Subject: Powered shoulder support for our overhead crews

Hello,

Our assembly crews work with their arms up for much of the shift, and sore shoulders are our largest cause of lost days. We would like you to design a worn, battery-powered shoulder exoskeleton that lifts both upper arms. We expect to need 150 a year.

It should carry 5 kg at each upper arm and give 12 N m of lasting help at each shoulder. It must work from 15° behind hanging to 140° raised, and keep up with a quick reach of 180° a second. Arms must still be free to swing across the chest and out to the side. The load should not end up on the shoulders it is meant to spare.

One size has to serve a shared crew, with 70 mm of difference in torso height, set by hand. We want 3.9 kg complete with battery. The unit on the back may stand out 90 mm at most, because people work between racks.

Our equipment is 36 V. A charge should last 2.5 hours at an average of 40 W, and the battery must change without tools. The halls and yards run from -20 to 50 °C, with dust and the odd splash, but no hosing.

If power fails, the wearer must be able to move both arms freely. We need a stop control within reach of one hand, and a broken wire to it must also stop the drives.

This is a premium product. Cost matters, but after comfort and mass.

We have our own machining, printing, sewing and electronics rooms. Regular suppliers cover moulding, casting, forging, sheet metal, gears, springs, rubber, composites, heat treatment and finishing.

Regards,
Head of Production Equipment

# The design

**What the shoulder asks for**

I put the cuff 165 mm from the shoulder's lift axis. Five kilograms there asks 5 × 9.81 × 0.165 = 8.1 N m with the arm level, so the 12 N m of lasting help sets the drive. For starting and catching an arm I allow 20 N m, which is 20 / 0.165 = 121 N at the cuff. That is my load for structure.

**Where the load goes, and where the motor sits**

Shoulder straps could carry the reaction, but they would press 121 N into each sore shoulder. I stand each drive pod on a strut that ends in a 16 mm steel ball on a hip belt. The straps carry the back unit and keep things in place.

The motors could sit on the back and pull cables. On a 25 mm pulley radius, 20 N m means 800 N in the cable, and its sheath would drag on an unpowered arm. So each motor sits on the lift axis, and I accept about 0.9 kg at each shoulder.

A pod on a ball needs something to hold it upright. At lift angle θ, the cuff's reaction turns the pod about the ball by 121 × (496 cos θ − 165) N mm. This changes sign near 70°. Above that the pod is pushed forward; at the 170° stop the moment is 79 N m, or 161 N at the knuckle, 490 mm above the ball. Allowing for a restraint that pulls 50° aslant, that becomes 161 / cos 50° = 250 N.

A rigid arm to the back would need several hinges to follow the shoulder blade. I use a tether of EPDM-covered belting with two polyester plies, 38 × 3 mm, which bends where the shoulder wants it. Three 6 mm posts at each end take its pull: 250 / (3 × 6 × 3) = 4.6 MPa on the belting. Below 70° the tether is slack and the cuff's grip on the arm has to keep the pod from tipping back. That is the layout's main weakness. The driver boards read the lift angle, and below 70° they limit all torque in step with its sine, from 12 N m to none with the arm hanging. The grip then has to hold 12 / (0.165 × sin 70°) × (1 − 165 / 576) = 55 N along the arm at most, with the strut fully out, which is to be tested.

The knuckle's hinge axis leans 6.6° so that it points at the ball. Strut, pod and link then swing about one point without changing the strut's length. With the strut fully out the aim is about 1° off, which the soft link absorbs.

Both links pull on the back unit. A 7075 beam under the battery joins them, so the printed cover doesn't have to hold them together. A straight 250 N acts 17 mm above the middle of its 9 × 8 mm centre section: 39 MPa in bending and 3 in tension. A slanting pull is worse; I estimate 120 MPa, still to be tested.

**A gearbox that lets go**

The motor is a bought frameless type, 68 mm across, rated 0.57 N m. One planetary stage of 6 to 1 would ask it for 12 / (6 × 0.95) = 2.1 N m. A strain-wave set of 100 to 1 would have torque to spare, but multiplies the motor's drag by 100. I take two planetary stages in one 120-tooth ring, 6 × 6 = 36 to 1, with no brake. The motor then gives 12 / (36 × 0.9) = 0.37 N m. At 20 N m it draws 0.62 / 0.2 = 3.1 A, inside the 3.2 A limit.

At the peak each output planet pin carries 20 / (3 × 0.018) = 370 N. Half of that goes through each mesh: 185 / (6 × 0.5 × 0.34) = 181 MPa at the sun's tooth root. Suns and planets are 16MnCr5, hobbed, case-hardened and ground. The ring is broached in 7075 and hard anodised, to save mass.

The cuff's centre lies 87 mm inboard of the first output bearing, and the two bearings are 8.5 mm apart. The first therefore sees 121 × (87 + 8.5) / 8.5 = 1.4 kN. A 6806 stands about 2.9 kN at rest.

A lug on the output carrier meets metal stops at -26° and 170°, after touching rubber buffers. Turning the bearing housing one bolt pitch, 72°, either way makes left and right pods from the same pieces. A dowel in the spine prevents the wrong turn.

The lever is an 18 × 16 mm carbon tube. Where it leaves its hub, 113 mm from the cuff's centre, it bends with 121 × 113 / 215 = 64 MPa. The cuff's offset also twists it, with 121 × 71 / 430 = 20 MPa.

**Fitting a shared crew**

The strut telescopes through five settings, 20 mm apart. A 5 mm pin in a hand rocker enters 6 mm holes. Its neck is 4 mm, so under load the head hooks 0.5 mm behind the tube wall and a knock can't free it. Back straps have enough tail to follow. The belt is meant for hips of 850 to 1150 mm round and the cuffs for arms of 280 to 400, all on side-release buckles.

**Thin on the back**

Ten 18650 cells lie crosswise in one layer: 36 × 3.4 = 122 Wh. From the wearer's face of the back pad to the top of the battery bridge is 79 mm. A second layer would add 19 mm and, under the same bridge, break the 90 mm limit. The battery slides down onto two contact pins. Pressing a latch 3.5 mm frees it.

**Making 150 a year**

Inner and outer pod shells fit both sides, so each tool makes 300 pieces a year. That justifies moulding in PC-ABS, with 2° of draft. The back unit, collars, cuffs and battery case come in smaller numbers or have undercuts, so they are sintered in PA12, the battery's in a flame-retardant grade. Most other metal pieces are milled or turned in 7075 and 6061; ball studs and pins are turned in stainless steel. Pads, covers and straps are cut flat, then sewn or glued.

**Wiring and stopping**

Each pod has its own driver board, so only one four-core lead, power and CAN, crosses the moving link. It is 205 mm from plug to grommet and needs about 196 with the link taut, so the link takes the pull. The pods' 36 V plugs and the hand controller's 5 V plug have different keys.

The stop button sits in a controller on the right shoulder strap. One contact passes 8 mA that holds a power switch on, so a broken wire opens it. The second contact is read separately and opens another switch over CAN.

**Putting it together**

The motor is built first, then both gear stages are greased and closed in the ring. Spine, driver board and strut fitting follow, then shells and knuckle, then the strut's tubes, and last the lever. Belt and harness are sewn before the back unit is screwed on. For service, the round cap and one post screw release the outer shell, and its socket's lead has a loop so it can be laid open.

**Check against the request**

- 5 kg and 12 N m at each shoulder: the 5 kg are met on torque, as their 8.1 N m shrink with the same sine. The 12 N m are met from 70° of lift up and missed below, where more would tip the pod back. That stays open: the pod needs a stay to the back unit that can also push, or your word that no task asks for more there. How well the cuff steadies the pod there is to be tested. Lasting heat is to be tested: about 8 W in a closed pod, an estimated 30 K rise. In hot air the thermistor cuts the help back; if it does so by 50 °C, the motor housing needs a heat path to the outside.
- 180° a second: met by calculation at 12 N m. It needs 3.14 × 36 × 0.2 = 23 V plus about 4 V of winding drop, against 30 V from an almost empty pack. At the 20 N m peak such a pack may be slower.
- Arm range: met for movement, -20 to 160° against -15 to 140°, with the help fading to none at hanging.
- Swing across and outward: to be tested on wearers, chiefly where the link is slack.
- Load off the shoulders: met for the arms' upright load, which goes to the hips. Missed for the back unit and battery: their 0.50 + 0.63 = 1.1 kg hang on the shoulder straps, as only cloth and webbing join them to the belt. A stiff stay down to the belt has to be worked out. The links' pull presses the back unit against the back with up to 2 × 161 = 322 N; that and strap pressure are to be tested.
- Torso adjustment of 70 mm: met, 80 mm by hand.
- Mass of 3.9 kg: missed. I sum 2 × (0.90 + 0.21 + 0.20 + 0.06) + 0.50 + 0.63 + 0.45 + 0.07 = 4.4 kg, or about 4.5 with leads and plugs. The model that follows still has the excess mass. What has to be worked out is where 0.6 kg can be saved, chiefly in the two pods, which make up 1.8 kg. Before release that excess must come out, even at a higher cost, unless you accept it: would you?
- Back unit within 90 mm: met, 79 mm.
- 36 V and 2.5 hours: met at room temperature, 122 / 40 = 3 hours. Cold running is to be tested. It needs 100 / 122 = 82% of the rated energy, which is doubtful at -20 °C; if the cells give less, the pack must be insulated or enlarged.
- -20 to 50 °C, dust and splashes: to be tested. Pods, battery and hand controller have lapped seams, but the back unit's cover meets its base in a plain joint, which is the likeliest way in for water and must get a lap or a gasket.
- Battery change without tools: met.
- Free arms without power: no brake holds them; the drag is to be tested. The price is that a loaded arm sinks when power goes. Slowing it is missed so far: each driver board must store enough charge to brake a sinking arm with its motor for about one second, never against lifting, fading from the help due at that angle to nothing. As the torque fades, the winding's 8 W add up to 8 / 3 = 2.7 J, which between 30 and 15 V asks for 2 × 2.7 / (30² - 15²) = 0.008 F. To be worked out are the capacitors, with their room and mass, and where the energy of a fast-sinking arm goes once the power switches are open. Whether this gives the wearer time to take over, without hindering a quick lowering, is to be tested.
- Stop control and broken wire: reach is met by layout, as the left hand gets to the right shoulder strap in front of the chest; this is to be tried on wearers. The broken wire is met by the circuit, to be proved on the first unit.
- 150 a year: the processes suit it. Cost: not costed; prices for moulds, gears and motors have to be asked for first.

One more limit: the resistors that burn returned braking energy are sized for single strokes, and would overheat if held on. A thermal fuse beside them on the main board therefore cuts their current at 130 °C. The main controller reads the voltage behind the fuse, and stops the drives once it has blown.

The model that follows doesn't yet have the slowed sinking, the back unit's stay to the belt, or a lap or gasket in its cover's joint. These must be in before it is released for building, and so must the pods' pushing stays, unless you give your word that no task needs them.

design.py (build123d, millimetres) builds the pieces and their assembly, and ends with product, the parts list, where each made piece names the folder of its shop programs. Its other words: bodies: what moves as one, the first standing still; joins: how the copies of a body hold; joints: a tree, each at 0 in the pose drawn; loops: pins that close a linkage; couples: gears, screws, belts and cables; springs: their two ends; cables: drawn only; order: each copy with the way it comes from, and how far; show: about six seconds of the product at work; stands: false if it is held, hung or bolted down; slings: cloth or cord fast to two bodies; bends: pressed aside as the other moves; yearly: how many are made in a year; spec: the ratings, loads, sizes and flows of such a product; drives: what moves each axis; tools: tool points with their payload; tolerances: datums, sizes and fits that matter, by piece. Part 1 of 4:

FILE: design.py
"""Powered shoulder exoskeleton: two drive pods on telescopic struts lift the upper arms and stand on a hip belt."""
import math
from copy import copy as shallow
from functools import cache

from build123d import *


LEFT, RIGHT = 0, 1
SIDES, HAND = ("left", "right"), (-1, 1)
BELT = Location((8, -4, 70), (-7, -2.5, 14))
BACK = Location((8, -149, 485), (-2, 4, 2)) * Rot(90, 0, 0)
STRUT_ANGLES = ((0.1, -4, -51.5), (11.4, -1.6, 38))
LIFT = (51, 66)  # whole pitches of the ring gear, so that the teeth stand in mesh
LEAF_ANGLE = (17, 84.5)
LINK_ANGLES = ((27.5, -74, -28), (30.5, -93.5, -67.5))  # the three bends that the shoulders put into each link
CUFF_ROLL, MESH_SWAY, TAIL_BENDS, FRONT_TAIL_BEND = 12, 8.5, ((5, -8), (13, -16)), (85, 5)

# Drive pod: Z is the lift axis, from the inner face outward, and Y runs up the strut
STRUT_LENGTH, STRUT_TRAVEL, STRUT_Z = 496, 80, 13
LIFT_RANGE = (-20, 160)
WALL, GAP, CUTTER_R = 2, 0.3, 3.5
POD_THICK, POD_SEAM, POD_CHAMFER = 57, 14, 6
POD_WALL, LAP, LAP_HEIGHT, DRAFT = 2.5, 1.1, 1.8, 2
HEAD_R, TAIL_R, TAIL_Y, WAIST_R = 50, 38, -179, 130
STEP_Y, TAIL_THICK = (-165, -180), 37
CAP_D, CAP_Z, CAP_CIRCLE, DISH_R, DISH_DEPTH = 64, 54.5, 54, 23, 0.8
PIPE_Y, PIPE_W, PIPE_T, PIPE_Z = -137, 18, 3, 15.5
PORT_AT, PORT_Z = (0, -172), 38
POST_AT, POST_LENGTH = (0, -158), 35
GROMMET, GROMMET_D, PLUG_SIZE = (34, -29), 9, (8.5, 20)  # a lead's plug passes the grommet's hole

# Spine and driver board
SPINE_Z, SPINE_RIM, SPINE_HALF, SPINE_HEAD, HEAD_RIM = (5.5, 9), 17, 31, 41.5, 2.5
TONGUE_SCREWS = [(0, -192), (0, -204)]
DRIVER_Y, DRIVER_Z, DRIVER_SIZE = -102, 12, (54, 104)
DRIVER_HOLES = [(x, y) for y in (48, -48) for x in (-23, 23)]
PAD_Y, PAD_SIZE = -84, (48, 16)
BOARD_T = 1.6

# Two planetary stages in one ring, 36 to 1
# Their teeth and the spline run in 3 g of synthetic gear grease (NLGI 1, -40 to 120 C, safe on plastics and rubber), put in for life before the motor closes the ring
MODULE, SUN, PLANET, RING, BACKLASH = 0.5, 24, 48, 120, 0.04
STAGE, SUN_PHASE = 1 + RING / SUN, 180 / SUN
ORBIT = MODULE * (SUN + PLANET) / 2
BOLT_CIRCLE, BOLTS, EAR_R = 75, 5, 4.5
RING_D, RING_Z, RING_EARS = 64, (18.2, 33.3), (19.5, 30)
OUTPUT_PLANET_Z, INPUT_PLANET_Z = (18.5, 24.5), (29, 33)
HOUSING_FLOOR, OUTPUT_FLANGE_Z, INPUT_CARRIER_Z = 12, (12.5, 18), (25, 28.5)
OUTPUT_BEARING, ROTOR_BEARING, PLANET_BEARING = (30, 42, 7), (10, 15, 4), (5, 13, 4)
PLANET_FLANGE, PLANET_RECESS, PIN_COLLAR_D = (15, 1), 19, 7
OUTPUT_BEARING_Z, ROTOR_BEARING_Z = (-3.5, 5), (34.5, 38.5)
BOSS_D, GROOVE_D, GROOVE_Z = 46, 43.2, (3.45, 5.05)
BOSS_SEAL = (54, BOSS_D, 5)  # closed-cell foam, squeezed 30% between inner shell and spine
SPACER = (33, OUTPUT_BEARING[0] + 0.2, 1.5)
# The carrier's lug meets a block of the housing at 26 degrees behind hanging and at 170, with 50 MPa at the peak torque
CARRIER_D, LOBE_R, LUG_REACH, HOUSING_ROOM = 36, 5, 31, 31.5
STOP_SWING, STOP_BLOCK_R, STOP_BLOCK_ARC = 98, 23.5, 36
BUFFER, BUFFER_X, BUFFER_PROUD, BUFFER_POCKET = (5, 7.5), 27.8, 0.9, (5.2, 8)
CLOCK_D, CLOCK_R = 3, 28.5  # the dowel that lets the housing onto the spine one way only
ROD_D, ROD_Z, ROD_HEAD = 4, (10, 46.5), (7, 2)
PRESS, DOWEL_PRESS, SEAT_PRESS, JOURNAL_PRESS = 0.03, 0.02, 0.012, 0.006
ROTOR_SEAT, ROTOR_JOURNAL, OUTPUT_JOURNAL = ROTOR_BEARING[1] - SEAT_PRESS, ROTOR_BEARING[0] + JOURNAL_PRESS, OUTPUT_BEARING[0] + JOURNAL_PRESS
SPLINE_R, FLATS, FLATS_Z = MODULE * SUN / 2, 9, (42.8, 46.2)

# Motor and encoders
STATOR_D, STATOR_BORE, STACK_Z, END_TURN = 68, 44, (38.5, 47.5), 2.5
ROTOR_D, ROTOR_BORE = 43.2, 36
MOTOR_D, LID_Z, LID_SPIGOT, LID_RECESS = 72, (50.5, 53), 49.5, (46, 52)
ENCODER_D, ENCODER_Z, ENCODER_T = 37, 50.2, 1
ENCODER_HOLES = [(-15, 0), (15, 0)]
# The rotor's ring has as many poles as the motor: 55 mT turn at the sensor beside it, and none reach the output's sensor on the axis
POLE_RING, POLE_RING_Z, ROTOR_SENSOR_R = (24, 20, 5), 44.7, 14
WIRE_ANGLE = -70

# Arm lever along X, and cuff
LEVER_Z, LEVER_TUBE, LEVER_TUBE_X = -15.5, (18, 16), (27, 123)
HUB_CIRCLE, HUB_Z, SPIGOT_D = 21, (-9.5, -4.5), 12
GLUE_GAP, SOCKET_END, SKIRT_R, SKIRT_Z = 0.1, 52, (23.5, 24.7), (-5.7, -0.7)
CUFF_X, CUFF_OFFSET = 165, 73
CUFF_PIVOT, CUFF_PIN, CUFF_SWIVEL = 14, (6, 30), (-5, 19)  # the cuff swivels to lie along the arm, on a pin short of its middle
ARM_R, CUFF_PAD, CUFF_WALL, CUFF_WIDTH = 50, 5, 3, 68
TAB_PATCH = (28, 16, 1)
CUFF_ENDS, CUFF_LAP, CUFF_BUCKLE_AT = (-100, 60), 20, 125
CUFF_BOSS, CUFF_RIBS, CUFF_RIB_T = 22, (-20.5, 0, 20.5), 3
LEVER_END_D, LEVER_SQUARE, LEVER_SQUARE_Z = 20, 15, (-39, -3)

# Knuckle: Y is the hinge axis, which points at the strut's ball
KNUCKLE_AT = (57, -6)
KNUCKLE_TILT = math.degrees(math.atan2(KNUCKLE_AT[0], STRUT_LENGTH + KNUCKLE_AT[1]))
KNUCKLE_SCREWS, KNUCKLE_FOOT, KNUCKLE_HEEL = [(-17.5, -6.5), (-17.5, 6.5)], 3, -24
SLEEVE, KNUCKLE_PAD = (7, 4.3, SPINE_Z[0]), 8.4  # sleeves through the shell seat the knuckle on a pad of the spine
BARREL_R, BARREL_HALF, FORK_HALF, PIN_D, BUSH_D = 5.5, 11, 12.15, 5, 7
KNUCKLE_RANGE = (-24, 100)
LINK_W, LINK_T, LINK_ROOT = 38, 3, (2.5, 45)
LINK_BENDS = ((11, 14, 16), (29, -25, 14), (29, 9, 23.5))  # arc length, skew of the crease, run after it
LINK_POST_D, LINK_HOLE_D, LINK_MARGIN = 6, 6.3, 7.5  # the screws seat on tapped posts, which take the link's pull
LINK_SLANT, LINK_SWING, LINK_POSE = -15, 30, (-11, 11)
LINK_UNCURL, SOCKET_SHORT = (0, -40), (0, 18)  # the curled link opens before its pod swivels right in; the leaning foot's socket then ends the swing outward
LEAF_FACE, LEAF_SCREWS, CLAMP_T = -2.4, [(15, y) for y in (-13, 0, 13)], 1.9

# Strut: Z runs up from the ball's centre, -Y faces outward
BALL_D, BALL_FLAT, NECK_D = 16, -7, 7
FERRULE_D, FERRULE_Z, FERRULE_SCREWS = 24, (13, 42), (29, 37)
LOWER_D, LOWER_WALL, LOWER_Z = 20, 1.5, (24, 186)
UPPER_TUBE, UPPER_Z = (30, 28), (74, 244)
COLLAR_D, LOCK_TOP = 34, 90
LOCK_PIVOT, LOCK_PIN_Z, LOCK_SPRING_Z, LOCK_PITCH, LOCK_OPEN = (14, 69), 48, 83, 20, 9
GUIDE_Z, LOOP_EYE, LOCK_PIN_D, LOCK_FLOOR = 56, (21.5, 54), 5, 11.2
LOCK_TAIL, LOCK_SPRING_X = 95, (16.3, 23.8)
BLOCK_W, BLOCK_Z, SPIGOT_Z, SOCKET_Z = 30, (261, 284), 226, 271
COLLAR_SCREWS = (248.5, 256.5)
FITTING_BORE, SPIGOT_BORE, FERRULE_CORE, PLUG_PIN_Z = 22.5, 25, (16.7, 10, 17), -5
BLOCK_GROOVE, BLOCK_GROOVE_SIZE = [(-9, 265), (9, 279)], (1.8, 0.6)

# Back unit: X across, Y up from the battery's button, Z away from the wearer
BACK_OUTLINE = [(43, 50), (47, 58), (60, 58), (89, 33), (89, 10), (75, -15), (101, -42), (101, -71), (47, -190), (46, -234), (29, -234), (25, -203)]
DECK_Z, DECK_HALF, WING_Z, BASE_T, RIM_BLEND = 36, 58, 19, 2, 1.5
SHOULDER_AT, SHOULDER_TILT = (53, 24.3, 23.6), 12
RISE_Y, LEG_Z = (-166, -203), 18
CASE_SCREWS = [(s * x, y) for x, y in ((30, 33), (70, -84), (36, -140)) for s in HAND]
LEG_SCREWS = [(s * 37, -212) for s in HAND]
YOKE_SCREWS = [(s * x, y) for x, y in ((22, 10), (23, -134)) for s in HAND]
BRACKET_SCREWS, BRACKET_T = [(0, 26), (0, -26), (10, 0), (20, 0), (30, 0)], 5
# Shoulder beam: its half profile along X, with heights from the brackets' seat
BEAM_TOP, BEAM_UNDER, BEAM_W = [(44, -11), (44, -WALL), (86.5, -WALL)], [(86.5, -8), (66, -8), (48, -20)], 8
BEAM_POSTS, BEAM_THREAD_Z, BEAM_CRADLE = [(s * (SHOULDER_AT[0] + x), y) for s in HAND for x, y in BRACKET_SCREWS[2:]], -6, (35, 47)
# Bays for the pod leads' plugs: the socket's place from the beam, then outline and roof from the socket, X along the plug
BAY_AT, BAY_SKEW, BAY_ROOF = (71, -11, -18), 20, 7
BAY_OUTLINE = [(0, 8), (0, -8), (30, -29), (30, 8), (7, 12)]
WING_LIGHT, FOOT_LIGHT, WINDOW, FOOT_RECESS = (93, -59), (0, -195), (16, 4), 0.8
WING_SOCKET = -88
CROSSBAR_Y, EYE_X = (-234, -217), 37.5
TENON_HALF, TENON_Y, TENON_Z = 6.3, (CROSSBAR_Y[0], -220), (23, DECK_Z - WALL)
MAIN_Y, MAIN_Z, MAIN_SIZE = -62, 6, (96, 104)
MAIN_HOLES = [(x, y) for y in (48, -48) for x in (-44, 44)]
LIGHT_SIZE, LIGHT_HOLES = (30, 10), [(-12, 0), (12, 0)]
BRIDGE_OUTLINE = [(30, -42), (46, -34), (60, -36), (60, -81), (29, -103)]
BRIDGE_Z, BRIDGE_EDGE, BRIDGE_SEAT = 70, 52, 42
BRIDGE_SCREWS = [(s * 53, y) for y in (-41, -76) for s in HAND]

# Battery and dock
BATTERY_HALF, BATTERY_Y, BATTERY_Z, BATTERY_SEAM = 41, (-152, 44), (20.3, 54), 42
DOCK_FLOOR, DOCK_TOP, DOCK_HALF, DOCK_END = 20, 39, 31, -185
DOCK_SCREWS = [(s * 15, -177) for s in HAND]
CELLS, CELL_D, CELL_LENGTH, CELL_PITCH, CELL_Z = 10, 18.4, 65, 19.1, 32.3
CELL_Y = [sum(BATTERY_Y) / 2 + (k - (CELLS - 1) / 2) * CELL_PITCH for k in range(CELLS)]
CELL_HOLDER_X, CELL_HOLDER_H, BARRIER_T = (11, 21), 20, 0.4
CELL_BUTTON, CELL_RING, BMS_SIZE, PACK_PAD = 1.2, (18, 9, 0.3), (54, 100, 5), (8, 80, 6)
BATTERY_SCREWS = [(s * 36.8, y) for y in (15, -122) for s in HAND]
CONTACT_X, CONTACT_Z, LUG_END = 24.5, 30, -165
CONTACT_SEAT = 5.4  # the contacts float in their seats, and are bonded while a gauge holds them
LUG_X, LUG_Z, LEAD_IN = (12.5, 28.7), (26, 34.2), 1
DOCK_WIRES = [(s * CONTACT_X, -177) for s in HAND]
SEAM_LAP = (1, 1.5)  # of battery and controller
LATCH_Y, LATCH_TRAVEL = -161.5, 3.5

# Belt and harness
BELT_H, BELT_PAD, BELT_COVER, STIFFENER = 110, 5, 1, 1
BELT_BACK, BELT_CORNER, BELT_R, BELT_SPLAY = -111.5, 141.5, 76, 10
HIP_ALONG, BALL_OUT, BALL_DOWN = 95, 41, 16
HOLDER_SCREWS = [(14, -3), (25, -1)]
HOLDER_T, HIP_RIVETS = 3, [(y, z) for z in (34, -34) for y in (-20, 20)]
FRAME_X, CORD_Z, CORD_D = 65, 46, 4
CORD_LOCK_X, CORD_PAIR, CORD_LOCK_T = (15, 27), 2.3, 8
WEBBING, BACK_PAD, SHOULDER_PAD, SHOULDER_W = 1, 8, 5, 60  # thicknesses
MESH_HALF, MESH_H, MESH_PITCH, PAD_END = 72, 150, 7, -182
CHEST_Z, CHEST_Y, SHOULDER_END = -222, -184, -226
BAR_D, ANCHOR_BAR, BUCKLE_HALF, BUCKLE_REACH, TAB_LENGTH = 3, 9, 24, 21, 28  # of buckles and ladder locks
BACK_STRAP, FRONT_STRAP = (20, 600), (25, 380)  # width and cut length, the same on both sides
BACK_LOCK_Y, TAPE = -131, (38, 50, 1)

# Hand controller
REMOTE_SIZE, REMOTE_SEAM, REMOTE_CORNER = (56, 104, 22), 5, 14
REMOTE_SCREWS = [(x, y) for y in (34, -34) for x in (-20, 20)]
KEYS_X, KEYS_Y, LEVELS_Y = (-9, 0, 9), -14, (-27, -33, -39)
STOP_AT = (18, 13.6)
KEY_TRAVEL, KEY_FLOAT, LEVEL_PIPE = 0.3, 0.5, (3, 14)
LEVELS_AT = [(x, y) for x in KEYS_X for y in LEVELS_Y]

# Sockets and wire pads, in each board's own frame
MAIN_PLUGS = {"battery": (0, -47), "foot light": (-20, -49), "controller": (9, 49), "top socket": (-5, 49),
              **{f"{name} {side}": (s * x, y) for side, s in zip(SIDES, HAND) for name, x, y in (("pod", 27, 47), ("light", 45, 3), ("socket", 45, -12))}}
DRIVER_PLUGS = {"motor": (0, 35), "bus": (-10, 46), "encoder": (11, 46), "sensor": (11, -48.5), "port": (-11, -48.5)}
REMOTE_PLUGS = {"bus": (0, 30), "stop": (-2, 18)}
LIGHT_PADS, ENCODER_PADS = (0, 2.5), (0, 5.7)
SWITCH_TAGS = [(2, -7.7), (4.5, -6.6)]  # of the power switch's contact and of its lamp, a pair each

ADD, CUT, KEEP = Mode.ADD, Mode.SUBTRACT, Mode.INTERSECT
CENTRE = [(0, 0)]


def polar(r, angle):
    return r * math.cos(math.radians(angle)), r * math.sin(math.radians(angle))


def circle_of(d, count, start=0):
    return [polar(d / 2, start + 360 * k / count) for k in range(count)]


def point(frame, *xyz):
    return (frame * Pos(*xyz)).position


def way(frame, *xyz):
    return point(frame, *xyz) - frame.position


BOLT_AT, CAP_AT = circle_of(BOLT_CIRCLE, BOLTS, 90), circle_of(CAP_CIRCLE, 5, -90)
PLANET_AT, HUB_AT, HUB_DOWEL = circle_of(2 * ORBIT, 3), circle_of(HUB_CIRCLE, 6, 30), (-HUB_CIRCLE / 2, 0)
KNUCKLE_ON_POD = [Pos(-s * KNUCKLE_AT[0], KNUCKLE_AT[1]) * Rot(0, 0, 90 + s * (90 + KNUCKLE_TILT)) for s in HAND]
SHELL_AT = [[tuple(point(k, *p))[:2] for p in KNUCKLE_SCREWS] for k in KNUCKLE_ON_POD]
SLEEVE_AT = [*SHELL_AT[LEFT], *SHELL_AT[RIGHT]]
CLOCK_AT = [polar(CLOCK_R, 90 + s * 360 / BOLTS) for s in HAND]
LUG_STOPPED = Rot(0, 0, STOP_SWING - 90)
BUFFER_CENTRE = point(LUG_STOPPED, BUFFER_X, LOBE_R + BUFFER[0] / 2 - BUFFER_PROUD)
BUFFER_AT = [(s * BUFFER_CENTRE.X, BUFFER_CENTRE.Y) for s in HAND]

# Frames of the links
HIP_ON_BELT = [Pos(s * BELT_CORNER, BELT_BACK) * Rot(0, 0, 90 - s * (90 + BELT_SPLAY)) * Pos(BELT_PAD / 2 + BELT_COVER + STIFFENER, s * HIP_ALONG) for s in HAND]
HIP = [BELT * hip for hip in HIP_ON_BELT]
FOOT = [point(hip, BALL_OUT, 0, -BALL_DOWN) for hip in HIP]
STRUT = [Location(foot, angles) for foot, angles in zip(FOOT, STRUT_ANGLES)]
LOCK = [strut * Rot(0, 0, -90 + s * 45) for strut, s in zip(STRUT, HAND)]
POD = [strut * Pos(0, STRUT_Z, STRUT_LENGTH) * Rot(90, 0, 0) for strut in STRUT]
ARM = [pod * Rot(0, 0, s * lift - 90) for pod, s, lift in zip(POD, HAND, LIFT)]
HOUSING = [pod * Rot(0, 0, s * 360 / BOLTS) for pod, s in zip(POD, HAND)]
WRIST = [arm * Pos(CUFF_X, 0, LEVER_Z) * Rot(s * CUFF_ROLL, 0, 0) for arm, s in zip(ARM, HAND)]
CUFF = [wrist * Plane((0, 0, -CUFF_OFFSET), (0, 0, 1), (-s, 0, 0)).location for wrist, s in zip(WRIST, HAND)]
KNUCKLE = [pod * k for pod, k in zip(POD, KNUCKLE_ON_POD)]
HINGE = [k * Pos(0, 0, STRUT_Z) * Rot(s * 90, 0, 0) for k, s in zip(KNUCKLE, HAND)]
LEAF = [k * Pos(0, 0, STRUT_Z) * Rot(0, -angle, 0) for k, angle in zip(KNUCKLE, LEAF_ANGLE)]
SEAT = [Pos(s * SHOULDER_AT[0], *SHOULDER_AT[1:]) * Rot(-SHOULDER_TILT, 0, 90 - s * 90) for s in HAND]
BEAM = Pos(0, *SHOULDER_AT[1:]) * Rot(-SHOULDER_TILT, 0, 0)
WING_SLOPE = math.degrees(math.atan2(DECK_Z - WING_Z, BACK_OUTLINE[6][0] - DECK_HALF))
WING = [Pos(s * DECK_HALF, 0, DECK_Z) * Rot(0, s * WING_SLOPE, 0) for s in HAND]
WINDOW_AT = [*(w * Pos(s * (WING_LIGHT[0] - DECK_HALF) / math.cos(math.radians(WING_SLOPE)), WING_LIGHT[1]) * Rot(0, 0, 90) for w, s in zip(WING, HAND)), Pos(*FOOT_LIGHT, DECK_Z - FOOT_RECESS)]
LIGHT_AT = [*(Pos(s * (WING_LIGHT[0] - 3), WING_LIGHT[1], 9) * Rot(0, 0, s * 90) for s in HAND), Pos(0, FOOT_LIGHT[1] + 1, 26)]
FLANK = (Vector(BACK_OUTLINE[8]) - Vector(BACK_OUTLINE[7])).normalized()
FLANK_X = BACK_OUTLINE[7][0] + (WING_SOCKET - BACK_OUTLINE[7][1]) * FLANK.X / FLANK.Y
SOCKET_AT = [*(Plane((s * FLANK_X, WING_SOCKET, 10.5), (0, 0, 1), (-s * FLANK.Y, FLANK.X, 0)) for s in HAND), Plane((0, BACK_OUTLINE[0][1], 9.5), (0, 0, 1), (0, 1, 0))]
BAY = [BEAM * Pos(s * BAY_AT[0], *BAY_AT[1:]) * Rot(0, 0, 90 - s * (90 - BAY_SKEW)) for s in HAND]
OUTLET_AT = [*(Plane(bay * Rot(0, 90, 0)) for bay in BAY), Plane((13, 36, 0), (1, 0, 0), (0, 0, -1))]
ADJUSTER = BELT * Pos(0, BELT_BACK - BELT_PAD / 2 - BELT_COVER) * Rot(90, 0, 0)
REMOTE = BACK * Pos(92, -120, CHEST_Z - SHOULDER_PAD / 2 - WEBBING - 2 * TAPE[2]) * Rot(0, 180, 0)


# Features, for use inside BuildPart

def block(x, y, z, mode=ADD, plane=Plane.XY):
    """A box between pairs of limits."""
    (x0, x1), (y0, y1), (z0, z1) = sorted(x), sorted(y), sorted(z)
    add(plane * Solid.make_box(x1 - x0, y1 - y0, z1 - z0, Plane((x0, y0, z0))), mode=mode)


def bosses(d, z, at=CENTRE, mode=ADD, plane=Plane.XY):
    add([plane * Solid.make_cylinder(d / 2, abs(z[1] - z[0]), Plane((x, y, min(z)))) for x, y in at], mode=mode)


def holes(d, z, at=CENTRE, plane=Plane.XY):
    bosses(d, z, at, CUT, plane)


def turned(profile, mode=ADD, at=CENTRE, plane=Plane.XY):
    """A half section of (radius, z) points, revolved."""
    with BuildSketch(Plane.XZ) as half:
        Polygon(*profile, align=None)
    solid = revolve(half.sketch, Axis.Z, mode=Mode.PRIVATE)
    add([plane.location * Pos(x, y) * solid for x, y in at], mode=mode)


def countersinks(d, top, bottom, at, plane=Plane.XY):
    """Clearance holes for ISO 10642 screws of size d, whose heads lie flush at top."""
    head, hole, down = 1.12 * d, d / 2 + 0.2, math.copysign(1, bottom - top)
    turned([(0, bottom), (hole, bottom), (hole, top + down * (head - hole)), (head, top), (0, top)], CUT, at, plane)


def slab(sketch, z, mode=ADD, plane=Plane.XY):
    """A sketch extruded between two heights over a plane."""
    return extrude(plane.offset(z[0]) * sketch, z[1] - z[0], dir=plane.z_dir, mode=mode)


def drafted(sketch, z, angle=DRAFT, mode=ADD):
    """A sketch extruded from the parting height z[0] to z[1], narrowing by the mould's draft."""
    extrude(Pos(0, 0, z[0]) * Rot(0, 180 * (z[1] < z[0]), 0) * sketch, abs(z[1] - z[0]), taper=angle, mode=mode)


def outline(points, r=0, inset=0):
    with BuildSketch() as s:
        Polygon(*points, align=None)
        if inset:
            offset(amount=-inset, kind=Kind.INTERSECTION)
        if r:
            fillet(s.vertices(), r)
    return s.sketch


def both_sides(half):
    return [*half, *((-x, y) for x, y in reversed(half))]


def rounded(x, y, r):
    return outline([(x[0], y[0]), (x[1], y[0]), (x[1], y[1]), (x[0], y[1])], r)


def slots(lines, width):
    """Round-ended strokes along each polyline."""
    with BuildSketch() as s:
        for line in lines:
            for a, b in zip(line, line[1:]):
                SlotCenterPoint((Vector(a) + Vector(b)) / 2, b, width)
    return s.sketch


def hexagons(across, at=CENTRE, turn=0):
    with BuildSketch() as s:
        with Locations(*at):
            RegularPolygon(across / 2, 6, major_radius=False, rotation=turn)
    return s.sketch


def on_circle(sketch, r):
    """The corners of a sketch that lie on a circle about its origin."""
    return [v for v in sketch.vertices() if math.isclose(math.hypot(v.X, v.Y), r, abs_tol=0.001) and abs(v.Y) > 0.001]


def lobed(d, at=BOLT_AT, r=EAR_R):
    """A disc with a round ear at each point, blended for the cutter."""
    with BuildSketch() as s:
        Circle(d / 2)
        for p in at:
            add(slots([[(0, 0), p]], 2 * r) if math.hypot(*p) > d / 2 + 3 else Pos(p) * Face(Wire.make_circle(r)))
        fillet(on_circle(s, d / 2), CUTTER_R)
    return s.sketch


def sector(r, z, angles, mode=ADD):
    """Part of a ring about Z, between pairs of radii, heights and angles."""
    revolve(Rot(0, 0, angles[0]) * (Plane.XZ * rounded(r, z, 0)), Axis.Z, angles[1] - angles[0], mode=mode)


def tooth_flanks(teeth, inner, outer, thinner, start=0):
    """Points on both involute flanks of each tooth, 20 degrees, between two radii; the first tooth lies at start from +X."""
    pitch, pressure = MODULE * teeth / 2, math.radians(20)
    base = pitch * math.cos(pressure)
    radii = [inner + (outer - inner) * k / 5 for k in range(6)]
    rolls = [math.acos(min(base / r, 1)) for r in radii]
    halves = [math.degrees((math.pi * MODULE / 2 - thinner) / (2 * pitch) + math.tan(pressure) - pressure - math.tan(a) + a) for a in rolls]
    return [[polar(r, start + 360 * k / teeth + side * half) for r, half in zip(radii, halves)][::-side] for k in range(teeth) for side in (-1, 1)]


def ring_flanks():
    return tooth_flanks(RING, MODULE * (RING / 2 - 0.85), MODULE * (RING / 2 + 1.25), -BACKLASH)


def spline_flanks():
    return tooth_flanks(SUN, MODULE * (SUN / 2 - 1.1), SPLINE_R + 0.05, BACKLASH - 0.03, SUN_PHASE)


def toothed(flanks):
    lands = [Edge.make_line(a[-1], b[0]) for a, b in zip(flanks, flanks[1:] + flanks[:1])]
    with BuildSketch() as s:
        add(Face(Wire([edge for flank, land in zip(flanks, lands) for edge in (Edge.make_spline([Vector(p) for p in flank]), land)])))
    return s.sketch


def gear(teeth):
    return toothed(tooth_flanks(teeth, MODULE * (teeth / 2 - 1.25), MODULE * (teeth / 2 + 1), BACKLASH))


def unfolded(run, normal, onto):
    """The way that a straight strap goes on, after a crease from one plane into another."""
    return run.normalized().rotate(Axis((0, 0, 0), normal.cross(onto)), normal.get_angle(onto))


REEVE_R = (BAR_D + WEBBING) / 2


class Band:
    """A strip of sheet along straight runs with a rolled bend at each corner.

    facing is the normal of the first run. The others follow as a straight strap would lie, unless held gives theirs by number.
    """

    def __init__(self, width, thick, points, facing, radii=(), held=None, ends=None):
        self.width, self.thick, self.bends = width, thick, []
        points = [Vector(p) for p in points]
        runs = [(b - a).normalized() for a, b in zip(points, points[1:])]
        normal = runs[0].cross(Vector(facing).cross(runs[0])).normalized()
        self.flats = [Plane(points[0], runs[0], normal)]
        for k, (corner, before, after, radius) in enumerate(zip(points[1:], runs, runs[1:], radii), 1):
            turn = after.cross(Vector(held[k]).cross(after)) if k in (held or {}) else after - before
            crease = normal.cross(turn).normalized()
            crease *= math.copysign(1, crease.dot(normal.cross(before)))
            into, out = ((run - crease * run.dot(crease)).normalized() for run in (before, after))
            angle, up = math.radians(into.get_angle(out)), math.copysign(1, out.dot(normal))
            setback, following = radius * math.tan(angle / 2), out.cross(crease)
            edges = [[(edge + step.dot(across)) / crease.dot(across) for step, across in ((into * setback, normal.cross(before)), (out * -setback, following.cross(after)))] for edge in (-width / 2, width / 2)]
            self.bends.append(dict(start=corner - into * setback, into=into, normal=normal, crease=crease, up=up, radius=radius, angle=angle, edges=edges))
            normal = following
            self.flats.append(Plane(corner, after, normal))
        self.tips = [[(p + flat.y_dir * side * (ends or width) / 2, flat.z_dir) for side in HAND] for p, flat in ((points[0], self.flats[0]), (points[-1], self.flats[-1]))]
        self.end = Plane(points[-1], runs[-1], normal).location

    def run_on(self, run, slant=0):
        """Lengthens the last run; its end may be cut aslant."""
        self.end *= Pos(run, 0)
        self.tips[1] = [(point(self.end, -s * self.width / 2 * math.tan(math.radians(slant)), s * self.width / 2), way(self.end, 0, 0, 1)) for s in HAND]
        return self

    def roll(self, radius, angle, run, skew=0):
        """Adds a bend toward the strip's normal, about a skewed crease, and a straight run."""
        frame, up = self.end * Rot(0, 0, skew), math.copysign(1, angle)
        half, slip = self.width / 2 / math.cos(math.radians(skew)), -radius * math.radians(abs(angle)) * math.tan(math.radians(skew))
        self.bends.append(dict(start=frame.position, into=way(frame, 1, 0, 0), normal=way(frame, 0, 0, 1), crease=way(frame, 0, 1, 0), up=up, radius=radius,
                               angle=math.radians(abs(angle)), edges=[[s * half, s * half + slip] for s in HAND]))
        self.end = frame * Pos(0, slip, up * radius) * Rot(0, -angle, 0) * Pos(0, 0, -up * radius) * Rot(0, 0, -skew)
        self.flats.append(Plane(self.end))
        return self.run_on(run)

    def reeve(self, tail, angle=180):
        """Takes webbing back round a buckle's bar and under its lip, which pinches the tail on the loaded strand."""
        return self.roll(REEVE_R, angle, 1.1).roll(REEVE_R, 45, 2.4).roll(REEVE_R, -45, tail)

    def length(self):
        runs = sum((b[0][0] + b[1][0] - a[0][0] - a[1][0]).length / 2 for a, b in self.sections())
        return runs + sum(math.hypot(bend["radius"] * bend["angle"], bend["edges"][0][1] - bend["edges"][0][0]) for bend in self.bends)

    def facing_layer(self, thick):
        """A second strip that lies on this one's face."""
        layer, lift = shallow(self), (self.thick + thick) / 2
        layer.thick, layer.flats = thick, [flat.offset(lift) for flat in self.flats]
        layer.tips = [[(at + normal * lift, normal) for at, normal in tip] for tip in self.tips]
        layer.bends = [{**bend, "start": bend["start"] + bend["normal"] * lift, "radius": bend["radius"] - bend["up"] * lift} for bend in self.bends]
        return layer

    def across(self, bend, part):
        """Both edge points, with the normal there, part of the way round a bend."""
        c, s = math.cos(bend["angle"] * part), math.sin(bend["angle"] * part)
        middle = bend["start"] + (bend["into"] * s + bend["normal"] * bend["up"] * (1 - c)) * bend["radius"]
        return [(middle + bend["crease"] * (a + (b - a) * part), bend["normal"] * c - bend["into"] * bend["up"] * s) for a, b in bend["edges"]]

    def corners(self, section):
        return [section[edge][0] + section[edge][1] * face * self.thick / 2 for edge, face in ((0, -1), (1, -1), (1, 1), (0, 1))]

    def sections(self):
        """The two ends of each straight run."""
        stops = [self.tips[0], *(self.across(bend, part) for bend in self.bends for part in (0, 1)), self.tips[1]]
        return list(zip(stops[::2], stops[1::2]))

    def on(self, run, along, lift=0):
        return self.flats[run].location * Pos(along, 0, lift)

    def part(self):
        skin = [Face(Wire.make_polygon(self.corners(tip))) for tip in self.tips]
        for a, b in ((self.corners(a), self.corners(b)) for a, b in self.sections()):
            skin += [Face(Wire.make_polygon([a[k - 1], a[k], b[k], b[k - 1]])) for k in range(4)]
        for bend in self.bends:
            rails = [Edge.make_spline(list(rail)) for rail in zip(*(self.corners(self.across(bend, k / 16)) for k in range(17)))]
            skin += [Face.make_surface_from_curves(rails[k - 1], rails[k]) for k in range(4)]
        with BuildPart() as p:
            add(Solid(Shell(skin)))
        return p.part


# Pod shells

def pod_outline(inset):
    with BuildSketch() as s:
        Circle(HEAD_R - inset)
        SlotCenterPoint((0, TAIL_Y / 2), (0, TAIL_Y), 2 * (TAIL_R - inset))
        fillet(s.vertices().filter_by_position(Axis.Y, -HEAD_R, -10), WAIST_R + inset)
    return s.sketch


def top_rim(part):
    """The edges round all the faces that look up."""
    faces = [f for f in part.faces() if f.normal_at().Z > 0.1]
    return [e for f in faces for e in f.edges() if sum(e in g.edges() for g in faces) == 1]


def is_sharp(part, edge):
    first, *others = (f.normal_at(edge @ 0.5) for f in part.faces() if edge in f.edges())
    return any(first.get_angle(other) > 20 for other in others)


@cache
def pod_crown(inset):
    """The outer shell's body: a flat face that steps down to the tail, with a soft chamfer all round."""
    top, low = POD_THICK - inset, TAIL_THICK - inset
    with BuildSketch() as side:
        Polygon((60, 0), (60, top), (STEP_Y[0] + inset / 2, top), (STEP_Y[1] + inset / 2, low), (-230, low), (-230, 0), align=None)
        fillet(side.vertices().filter_by_position(Axis.X, STEP_Y[0] - 1, STEP_Y[0] + 2), 14 - inset)
        fillet(side.vertices().filter_by_position(Axis.X, STEP_Y[1] - 1, STEP_Y[1] + 2), 14 + inset)
    with BuildPart() as p:
        drafted(pod_outline(inset), (POD_SEAM, POD_THICK + 1))
        slab(side.sketch, (-60, 60), KEEP, Plane.YZ)
        chamfer(top_rim(p.part), POD_CHAMFER - 0.6 * inset)
        if not inset:
            fillet([e for e in p.edges() if e.center().Z > POD_SEAM + 1 and is_sharp(p.part, e)], 5)
    return p.part


NOTCH_HALF, NOTCH_TOP, NOTCH_Y = BLOCK_W / 2 + GAP, STRUT_Z + BLOCK_W / 2 + GAP, BLOCK_Z[1] - STRUT_LENGTH + GAP


def strut_notch(to):
    drafted(rounded((-NOTCH_HALF - 0.8, NOTCH_HALF + 0.8), (-230, NOTCH_Y + 1.2), 0), (POD_SEAM, to), 3)


@cache
def outer_hollow():
    """The room inside the outer shell, with the seam's rebate and the strut's notch."""
    post = SPINE_Z[1] + POST_LENGTH
    with BuildPart() as p:
        add(pod_crown(WALL))
        turned([(0, post), (4, post), (4.3, POD_THICK), (0, POD_THICK)], CUT, [POST_AT])
        turned([(0, PORT_Z - WALL), (7.6, PORT_Z - WALL), (8.2, POD_THICK), (0, POD_THICK)], CUT, [PORT_AT])
        holes(CAP_D + 5, (LID_Z[1] + 0.2, POD_THICK))
        bosses(4, (post, POD_THICK - WALL - 0.3), [POST_AT])  # for a heat-set insert
        slab(pod_outline(LAP), (POD_SEAM, POD_SEAM + LAP_HEIGHT + 0.2))
        strut_notch(NOTCH_TOP)
    return p.part


def make_outer_shell():
    with BuildPart() as p:
        add(pod_crown(0))
        add(outer_hollow(), mode=CUT)
        holes(CAP_D + 0.4, (CAP_Z, POD_THICK))
        holes(CAP_D - 3, (LID_Z[1], POD_THICK))
        block((-PIPE_W / 2 - 0.1, PIPE_W / 2 + 0.1), (PIPE_Y - PIPE_T / 2 - 0.1, PIPE_Y + PIPE_T / 2 + 0.1), (40, POD_THICK), CUT)
        turned([(0, PORT_Z - WALL), (4.1, PORT_Z - WALL), (4.1, PORT_Z), (5.5, PORT_Z), (6, POD_THICK), (0, POD_THICK)], CUT, [PORT_AT])
    return p.part


def pod_tub(inset):
    with BuildPart() as p:
        drafted(pod_outline(inset), (POD_SEAM, min(inset, WALL)))
        fillet(p.edges().group_by(Axis.Z)[0], 3 - inset)
    return p.part


@cache
def inner_hollow():
    with BuildPart() as p:
        add(pod_tub(POD_WALL))
        turned([(0, WALL), (3.6, WALL), (3.4, SPINE_Z[0]), (0, SPINE_Z[0])], CUT, [POST_AT])
        turned([(0, WALL), (5.3, WALL), (5.1, SLEEVE[2] - 0.1), (0, SLEEVE[2] - 0.1)], CUT, SLEEVE_AT)  # the sleeves stand proud
        strut_notch(-1)
    return p.part


def make_inner_shell():
    with BuildPart() as p:
        add(pod_tub(0))
        add(inner_hollow(), mode=CUT)
        slab(pod_outline(LAP + 0.15) - pod_outline(POD_WALL) - rounded((-19, 19), (-230, -200), 0), (POD_SEAM, POD_SEAM + LAP_HEIGHT))  # lap of the seam
        holes(3.4, (0, SPINE_Z[0]), [POST_AT])
        holes(SLEEVE[0], (0, SLEEVE[2]), SLEEVE_AT)
        holes(BOSS_D + 2 * GAP, (0, WALL))
        holes(GROMMET_D, (0, WALL), both_sides([GROMMET]))
    return p.part


CAP_PROFILE = [(0, POD_THICK - DISH_DEPTH), (DISH_R - DISH_DEPTH * math.tan(math.radians(60)), POD_THICK - DISH_DEPTH), (DISH_R, POD_THICK),
               (CAP_D / 2 - 0.4, POD_THICK), (CAP_D / 2, POD_THICK - 0.4), (CAP_D / 2, CAP_Z), (0, CAP_Z)]


def make_round_cap():
    """Nylon, so that no bare metal of the motor can be touched."""
    with BuildPart() as p:
        turned(CAP_PROFILE)
        countersinks(2.5, POD_THICK, CAP_Z, CAP_AT)
    return p.part


def make_light_pipe():
    with BuildPart() as p:
        block((-PIPE_W / 2, PIPE_W / 2), (PIPE_Z, POD_THICK), (0, PIPE_T))
    return p.part


# Drive

def make_spine():
    low, high = SPINE_Z
    end = BLOCK_Z[1] - STRUT_LENGTH + 0.6
    pads = slots(SHELL_AT, KNUCKLE_PAD)

    def at_pads(sketch, r):
        return [v for v in on_circle(sketch, r) if abs(v.X) > SPINE_HEAD - KNUCKLE_PAD * 0.8]

    with BuildSketch() as plan:
        Circle(SPINE_HEAD)
        add(outline(both_sides([(13.1, end), (16.5, end + 3.4), (16.5, -186), (SPINE_HALF, -160), (SPINE_HALF, 0)])))
        fillet(plan.vertices().filter_by_position(Axis.Y, -190, -10), 3.5)
        add(pads)
        fillet(at_pads(plan, SPINE_HEAD), CUTTER_R)
    inside = (3 - SPINE_HALF, SPINE_HALF - 3)
    with BuildSketch() as head:  # the rims run on round the gearbox, past its lower bolts
        Circle(SPINE_HEAD - HEAD_RIM)
        add(rounded(inside, (-51, 0), 3.5))
        add(rounded((-50, 50), (0, 50), 0))
        add(pads, mode=CUT)
        fillet(at_pads(head, SPINE_HEAD - HEAD_RIM), CUTTER_R)
    with BuildPart() as p:
        slab(plan.sketch, (low, SPINE_RIM))
        slab(head.sketch, (high, SPINE_RIM), CUT)
        holes(70, SPINE_Z, both_sides([polar(66, 90 - 180 / BOLTS)]))  # relieved between the upper bolts
        slab(outline(both_sides([(13.1, -220), (13.1, -185), (SPINE_HALF - 3, -159), (SPINE_HALF - 3, -30)]), 3.5), (DRIVER_Z, SPINE_RIM), CUT)
        slab(outline(both_sides([(13.1, -220), (13.1, -185), (SPINE_HALF - 3, -159), (SPINE_HALF - 3, -153)]), 3.5), (high, SPINE_RIM), CUT)
        for y in ((-62, -46), (-158, -142)):
            block((-19.5, 19.5), y, (high, SPINE_RIM), CUT)
        slab(rounded(inside, (-147, -57), 3.5), (DRIVER_Z - 1, SPINE_RIM), CUT)
        for y in ((PAD_Y + PAD_SIZE[1] / 2, -57), (-147, PAD_Y - PAD_SIZE[1] / 2)):
            slab(rounded(inside, y, 3.5), (low, SPINE_RIM), CUT)
        turned([(0, low), (BOSS_D / 2, low), (BOSS_D / 2, high - 0.4), (BOSS_D / 2 + 0.4, high), (0, high)], CUT)
        holes(3.4, SPINE_Z, [*BOLT_AT, POST_AT])
        holes(4.5, SPINE_Z, TONGUE_SCREWS)
        holes(4, (low, SPINE_RIM), SLEEVE_AT)
        holes(CLOCK_D - DOWEL_PRESS, SPINE_Z, CLOCK_AT)  # the dowel goes in on the knuckle's side
        holes(2.5, (low, DRIVER_Z), [(x, DRIVER_Y + y) for x, y in DRIVER_HOLES])
    return p.part


def make_bearing_housing():
    """An unbroken floor carries the bearings' boss and both stop blocks."""
    low, floor, bore, ledge = OUTPUT_BEARING_Z[0], HOUSING_FLOOR, (OUTPUT_BEARING[1] - SEAT_PRESS) / 2, OUTPUT_FLANGE_Z[1]
    with BuildSketch() as stops:
        add(LUG_STOPPED * outline([(10, LOBE_R), (40, LOBE_R), polar(40, STOP_BLOCK_ARC), polar(15, STOP_BLOCK_ARC)]))
        Circle(STOP_BLOCK_R, mode=CUT)
        mirror(about=Plane.YZ)
    with BuildSketch() as room:
        Circle(HOUSING_ROOM)
        add(stops.sketch, mode=CUT)
        fillet(on_circle(room, HOUSING_ROOM), 2.5)
    with BuildPart() as p:
        slab(lobed(RING_D + 4), (SPINE_Z[1], RING_EARS[0]))
        turned([(0, low), (BOSS_D / 2 - 0.42, low), (BOSS_D / 2 - 0.02, low + 0.4), (BOSS_D / 2 - 0.02, SPINE_Z[1]), (0, SPINE_Z[1])])
        turned([(0, low), (bore + 0.4, low), (bore, low + 0.4), (bore, floor - 0.4), (bore + 0.4, floor), (bore + 0.4, ledge), (RING_D / 2, ledge),
                (RING_D / 2, RING_EARS[0] - 0.3), (RING_D / 2 + 0.3, RING_EARS[0]), (0, RING_EARS[0])], CUT)  # seats two 6806 bearings
        holes(GROOVE_D, GROOVE_Z)  # snap ring SB 42
        slab(room.sketch, (floor, ledge), CUT)
        holes(BUFFER_POCKET[0], (SPINE_Z[1], SPINE_Z[1] + BUFFER_POCKET[1]), BUFFER_AT)  # the spine shuts each buffer in; it looks out of its stop face
        holes(CLOCK_D + 0.2, (SPINE_Z[1], floor), [(0, CLOCK_R)])
        holes(3.4, (SPINE_Z[1], RING_EARS[0]), BOLT_AT)
    return p.part


def make_ring_gear():
    with BuildPart() as p:
        slab(lobed(RING_D + 1), RING_EARS)
        bosses(RING_D - 0.06, RING_Z)
        slab(toothed(ring_flanks()), RING_Z, CUT)
        holes(3.4, RING_EARS, BOLT_AT)
    return p.part


def make_motor_housing():
    low, top, seat = RING_EARS[1], LID_Z[0], ROTOR_BEARING_Z[1] + ROTOR_BEARING[2]
    with BuildPart() as p:
        slab(lobed(MOTOR_D), (low, top))
        turned([(0, low), (RING_D / 2 + 0.3, low), (RING_D / 2, low + 0.3), (RING_D / 2, 33.5), (6.75, 33.5), (6.75, ROTOR_BEARING_Z[0]), (ROTOR_SEAT / 2, ROTOR_BEARING_Z[0]),
                (ROTOR_SEAT / 2, seat - 0.3), (7.8, seat), (9.5, seat), (9.5, 35.3), (32.5, 35.3), (32.5, STACK_Z[0]), (STATOR_D / 2, STACK_Z[0]), (STATOR_D / 2, top - 0.3),
                (STATOR_D / 2 + 0.3, top), (0, top)], CUT)  # seats two 6700 bearings and the stator
        block((-4, 4), (-40, -30), (top - 4, top), CUT)  # way out for the motor's leads
        holes(2.5, (low, top), BOLT_AT)
        holes(3, (low, low + 7), BOLT_AT)
        holes(3, (top - 7, top), BOLT_AT)
    return p.part


def make_motor_lid():
    under = ENCODER_Z + ENCODER_T
    with BuildPart() as p:
        slab(lobed(MOTOR_D), LID_Z)
        bosses(CAP_D - 3.6, (LID_Z[1], CAP_Z))
        bosses(STATOR_D - 0.05, (LID_SPIGOT, LID_Z[0]))
        holes(65, (LID_SPIGOT, LID_Z[0]))
        holes(LID_RECESS[0], (LID_Z[0], LID_RECESS[1]))
        bosses(5, (under, LID_RECESS[1]), ENCODER_HOLES)
        holes(22, (under, CAP_Z))
        slab(slots([[(0, 0), polar(22, WIRE_ANGLE)]], 4), (under, CAP_Z), CUT)  # way out for the encoder's lead
        block((0, 45), (-2, 2), (LID_SPIGOT, LID_Z[1] + 0.3), CUT, Plane.XY.rotated((0, 0, WIRE_ANGLE)))
        countersinks(3, LID_Z[1], LID_Z[0], BOLT_AT)
        holes(2.5, (LID_Z[0], CAP_Z), CAP_AT)
        holes(2, (under, CAP_Z), ENCODER_HOLES)
    return p.part


CARRIER_END = OUTPUT_BEARING_Z[0] + 0.3
JOURNAL_PROFILE = [(OUTPUT_JOURNAL / 2 - 0.5, CARRIER_END), (OUTPUT_JOURNAL / 2, CARRIER_END + 0.5), (OUTPUT_JOURNAL / 2, HOUSING_FLOOR), (16.5, HOUSING_FLOOR), (16.5, OUTPUT_FLANGE_Z[0])]

def make_output_carrier():
    low, high = OUTPUT_FLANGE_Z
    with BuildSketch() as flange:
        Circle(CARRIER_D / 2)
        with Locations(*PLANET_AT[1:]):
            Circle(LOBE_R)
        add(rounded((0, LUG_REACH), (-LOBE_R, LOBE_R), 3))  # stop lug
        fillet(on_circle(flange, CARRIER_D / 2), CUTTER_R)
    with BuildPart() as p:
        slab(flange.sketch, OUTPUT_FLANGE_Z)
        turned([(0, CARRIER_END), *JOURNAL_PROFILE, (0, low)])
        holes(SPIGOT_D, (CARRIER_END, ROD_Z[0]))
        holes(ROD_D - DOWEL_PRESS, (ROD_Z[0], high))
        holes(PLANET_BEARING[0] - DOWEL_PRESS, (HOUSING_FLOOR, high), PLANET_AT)
        holes(3.3, (CARRIER_END, CARRIER_END + 11), HUB_AT)
        holes(4, (CARRIER_END, CARRIER_END + 9), HUB_AT)
        holes(2.8, (CARRIER_END, CARRIER_END + 5.5), [HUB_DOWEL])
        holes(3 - DOWEL_PRESS, (CARRIER_END, CARRIER_END + 5), [HUB_DOWEL])
    return p.part


def make_input_carrier():
    with BuildPart() as p:
        slab(lobed(24, PLANET_AT, 6), INPUT_CARRIER_Z)
        slab(toothed(spline_flanks()), INPUT_CARRIER_Z, CUT)
        holes(PLANET_BEARING[0] - DOWEL_PRESS, INPUT_CARRIER_Z, PLANET_AT)
    return p.part


SUN_TIP, PLANET_TIP, SUN_BORE = MODULE * (SUN / 2 + 1), MODULE * (PLANET / 2 + 1), 5
PLANET_BORE = PLANET_BEARING[1] - SEAT_PRESS
OUTPUT_SUN_Z, ROTOR_TEETH_Z = (OUTPUT_PLANET_Z[0] - 0.3, INPUT_CARRIER_Z[1] + 0.3), (INPUT_PLANET_Z[0], ROTOR_BEARING_Z[0])
OUTPUT_SUN_SHANK = [(SPLINE_R - 0.3, OUTPUT_SUN_Z[1]), (SPLINE_R, INPUT_CARRIER_Z[1]), (SPLINE_R, INPUT_CARRIER_Z[0])]
ROTOR_SHANK = [(4.6, FLATS_Z[1]), (ROTOR_JOURNAL / 2, FLATS_Z[1] - 0.4), (ROTOR_JOURNAL / 2, ROTOR_BEARING_Z[0]), (5.7, ROTOR_BEARING_Z[0]), (5.7, INPUT_PLANET_Z[1])]


def make_output_sun():
    """Its teeth run on, topped, as a spline in the input carrier."""
    low, top = OUTPUT_SUN_Z
    with BuildPart() as p:
        slab(gear(SUN), OUTPUT_SUN_Z)
        turned([*OUTPUT_SUN_SHANK, (ORBIT, INPUT_CARRIER_Z[0]), (ORBIT, top)], CUT)
        holes(SUN_BORE, (low, top))
    return p.part


def make_rotor_shaft():
    """Its teeth run out, topped, through the bearings' shoulder."""
    with BuildPart() as p:
        slab(gear(SUN), ROTOR_TEETH_Z)
        turned([*ROTOR_SHANK[3:], (ORBIT, INPUT_PLANET_Z[1]), (ORBIT, ROTOR_TEETH_Z[1])], CUT)
        turned([(0, FLATS_Z[1]), *ROTOR_SHANK[:3], (0, ROTOR_TEETH_Z[1])])
        holes(SUN_BORE, (INPUT_PLANET_Z[0], FLATS_Z[1]))
        for s in HAND:
            block((s * FLATS / 2, s * FLATS), (-FLATS, FLATS), FLATS_Z, CUT)
    return p.part


def planet_bearing_z(z):
    return (sum(z) - PLANET_BEARING[2]) / 2, (sum(z) + PLANET_BEARING[2]) / 2


def planet_seat(z):
    """The bore for an F695 bearing, whose flange stops in the counterbore."""
    shoulder, wide = planet_bearing_z(z)[1] - PLANET_FLANGE[1], PLANET_RECESS / 2
    return [(wide, z[1]), (wide, shoulder), (PLANET_BORE / 2 + 0.3, shoulder), (PLANET_BORE / 2, shoulder - 0.3), (PLANET_BORE / 2, z[0])]


def planet_gear(z):
    with BuildPart() as p:
        slab(gear(PLANET), z)
        turned([(0, z[1]), *planet_seat(z), (0, z[0])], CUT)
    return p.part


def planet_pin_profile(carrier, z):
    """Its collar stops on the carrier, and carries the bearing's inner ring."""
    r, collar, (low, high) = PLANET_BEARING[0] / 2, PIN_COLLAR_D / 2, planet_bearing_z(z)
    return [(r - 0.3, high), (r, high - 0.3), (r, low), (collar, low), (collar, carrier[1]), (r, carrier[1]), (r, carrier[0] + 0.3), (r - 0.3, carrier[0])]


OUTPUT_PIN_PROFILE, INPUT_PIN_PROFILE = planet_pin_profile(OUTPUT_FLANGE_Z, OUTPUT_PLANET_Z), planet_pin_profile(INPUT_CARRIER_Z, INPUT_PLANET_Z)
ROD_PROFILE = [(ROD_D / 2 - 0.4, ROD_Z[1]), (ROD_D / 2 - 0.1, ROD_Z[1] - 0.3), (ROD_D / 2 - 0.1, OUTPUT_FLANGE_Z[1]), (ROD_D / 2, OUTPUT_FLANGE_Z[1]), (ROD_D / 2, ROD_Z[0]),
               (ROD_HEAD[0] / 2, ROD_Z[0]), (ROD_HEAD[0] / 2, ROD_Z[0] - ROD_HEAD[1])]


def solid_pin(profile):
    with BuildPart() as p:
        turned([(0, profile[0][1]), *profile, (0, profile[-1][1])])
    return p.part


def make_output_planet_pin():
    return solid_pin(OUTPUT_PIN_PROFILE)


def make_input_planet_pin():
    return solid_pin(INPUT_PIN_PROFILE)


def make_encoder_rod():
    """Non-magnetic; its head stops in the output carrier and sets the sensor's gap."""
    return solid_pin(ROD_PROFILE)


def make_output_planet():
    return planet_gear(OUTPUT_PLANET_Z)


def make_input_planet():
    return planet_gear(INPUT_PLANET_Z)


RIM_R, HUB_BORE_R = ROTOR_BORE / 2 - 0.02, (ROTOR_JOURNAL - PRESS) / 2
RING_SEAT_R = POLE_RING[1] / 2 - 0.03
ROTOR_HUB_OUTSIDE = [(RING_SEAT_R - 0.3, FLATS_Z[1]), (RING_SEAT_R, FLATS_Z[1] - 0.3), (RING_SEAT_R, POLE_RING_Z), (RIM_R - 0.4, POLE_RING_Z), (RIM_R, POLE_RING_Z - 0.4),
                     (RIM_R, STACK_Z[0]), (19, STACK_Z[0]), (19, 37.5)]
ROTOR_HUB_INSIDE, HUB_FLAT = [(16.5, 37.5), (16.5, 43)], FLATS / 2 + 0.01


def make_rotor_hub():
    with BuildPart() as p:
        turned([(0, FLATS_Z[1]), *ROTOR_HUB_OUTSIDE, *ROTOR_HUB_INSIDE, (0, ROTOR_HUB_INSIDE[1][1])])
        with BuildSketch():
            Circle(HUB_BORE_R)
            Rectangle(2 * HUB_FLAT, ROTOR_BORE, mode=KEEP)
        extrude(amount=FLATS_Z[1], mode=CUT)
    return p.part


def make_bearing_spacer():
    return make_ring(*SPACER)


def make_boss_seal():
    return make_ring(*BOSS_SEAL)


def make_stator():
    low, high = STACK_Z
    with BuildPart() as p:
        turned([(STATOR_BORE / 2, low), (23.5, low), (24.5, low - END_TURN), (30.5, low - END_TURN), (31.5, low), (STATOR_D / 2 - 0.02, low), (STATOR_D / 2 - 0.02, high),
                (31.5, high), (30.5, high + END_TURN), (24.5, high + END_TURN), (23.5, high), (STATOR_BORE / 2, high)])
        gaps = slots(zip(circle_of(STATOR_BORE, 18), circle_of(STATOR_D, 18)), 1.2)
        slab(gaps, (low - END_TURN, low), CUT)
        slab(gaps, (high, high + END_TURN), CUT)
    return p.part


def board(size, hole, at, corner=2):
    with BuildPart() as p:
        with BuildSketch():
            RectangleRounded(*size, corner)
        extrude(amount=BOARD_T)
        holes(hole, (0, BOARD_T), at)
    return p.part


def make_driver_board():
    return board(DRIVER_SIZE, 2.7, DRIVER_HOLES)


def make_encoder_board():
    with BuildPart() as p:
        bosses(ENCODER_D, (0, ENCODER_T))
        holes(2.2, (0, ENCODER_T), ENCODER_HOLES)
    return p.part


# Arm lever and cuff

def hub_plan(r, blend):
    with BuildSketch() as plan:
        Circle(r)
        add(rounded((0, LEVER_TUBE_X[0]), (-11, 11), 0))
        fillet(plan.vertices().filter_by_position(Axis.X, r - 6, r - 1), blend)
    return plan.sketch


def make_lever_hub():
    low, high = HUB_Z
    face, spigot, bore = OUTPUT_BEARING_Z[0], SPIGOT_D / 2 - 0.015, LEVER_TUBE[0] / 2 + GLUE_GAP
    with BuildPart() as p:
        slab(hub_plan(21, 8), HUB_Z)
        block((17, 27), (-11, 11), (LEVER_Z - 11, low))
        bosses(21.5, (27, SOCKET_END), [(0, LEVER_Z)], plane=Plane.YZ)
        turned([(0, LEVER_TUBE_X[0]), (bore, LEVER_TUBE_X[0]), (bore, SOCKET_END - 0.5), (bore + 0.5, SOCKET_END), (0, SOCKET_END)], CUT, [(0, LEVER_Z)], Plane.YZ)
        # the skirt laps the bearing's boss as a labyrinth
        slab(hub_plan(SKIRT_R[1], 6), (SKIRT_Z[0], high))
        sector(SKIRT_R, (high, SKIRT_Z[1]), (0, 360))
        turned([(0, high), (16.5, high), (16.5, face), (spigot, face), (spigot, -0.5), (spigot - 0.5, 0), (0, 0)])
        holes(4.5, (low, face), HUB_AT)
        holes(3.1, (low, face), [HUB_DOWEL])
    return p.part


END_SPIGOT_R = LEVER_TUBE[1] / 2 - GLUE_GAP
END_SHOULDER = LEVER_TUBE_X[1] - CUFF_X
END_BORE, END_BORE_Z = 12, (END_SHOULDER - 20, -CUFF_PIVOT - 8)
LEVER_END_PROFILE = [(END_SPIGOT_R - 0.5, END_BORE_Z[0]), (END_SPIGOT_R, END_BORE_Z[0] + 0.5), (END_SPIGOT_R, END_SHOULDER), (LEVER_END_D / 2, END_SHOULDER),
                     (LEVER_END_D / 2, LEVER_SQUARE_Z[1] - 1), (LEVER_END_D / 2 - 1, LEVER_SQUARE_Z[1])]


def square(across):
    return rounded((-across / 2, across / 2), (-across / 2, across / 2), 0)


def make_lever_end():
    with BuildPart() as p:
        add(solid_pin(LEVER_END_PROFILE))
        holes(END_BORE, END_BORE_Z)
        slab(square(2 * LEVER_END_D) - square(LEVER_SQUARE), LEVER_SQUARE_Z, CUT)  # lies in the cuff's fork
        holes(CUFF_PIN[0] - DOWEL_PRESS, (-LEVER_END_D / 2, LEVER_END_D / 2), [(0, -CUFF_PIVOT)], Plane.XZ)
    return p.part
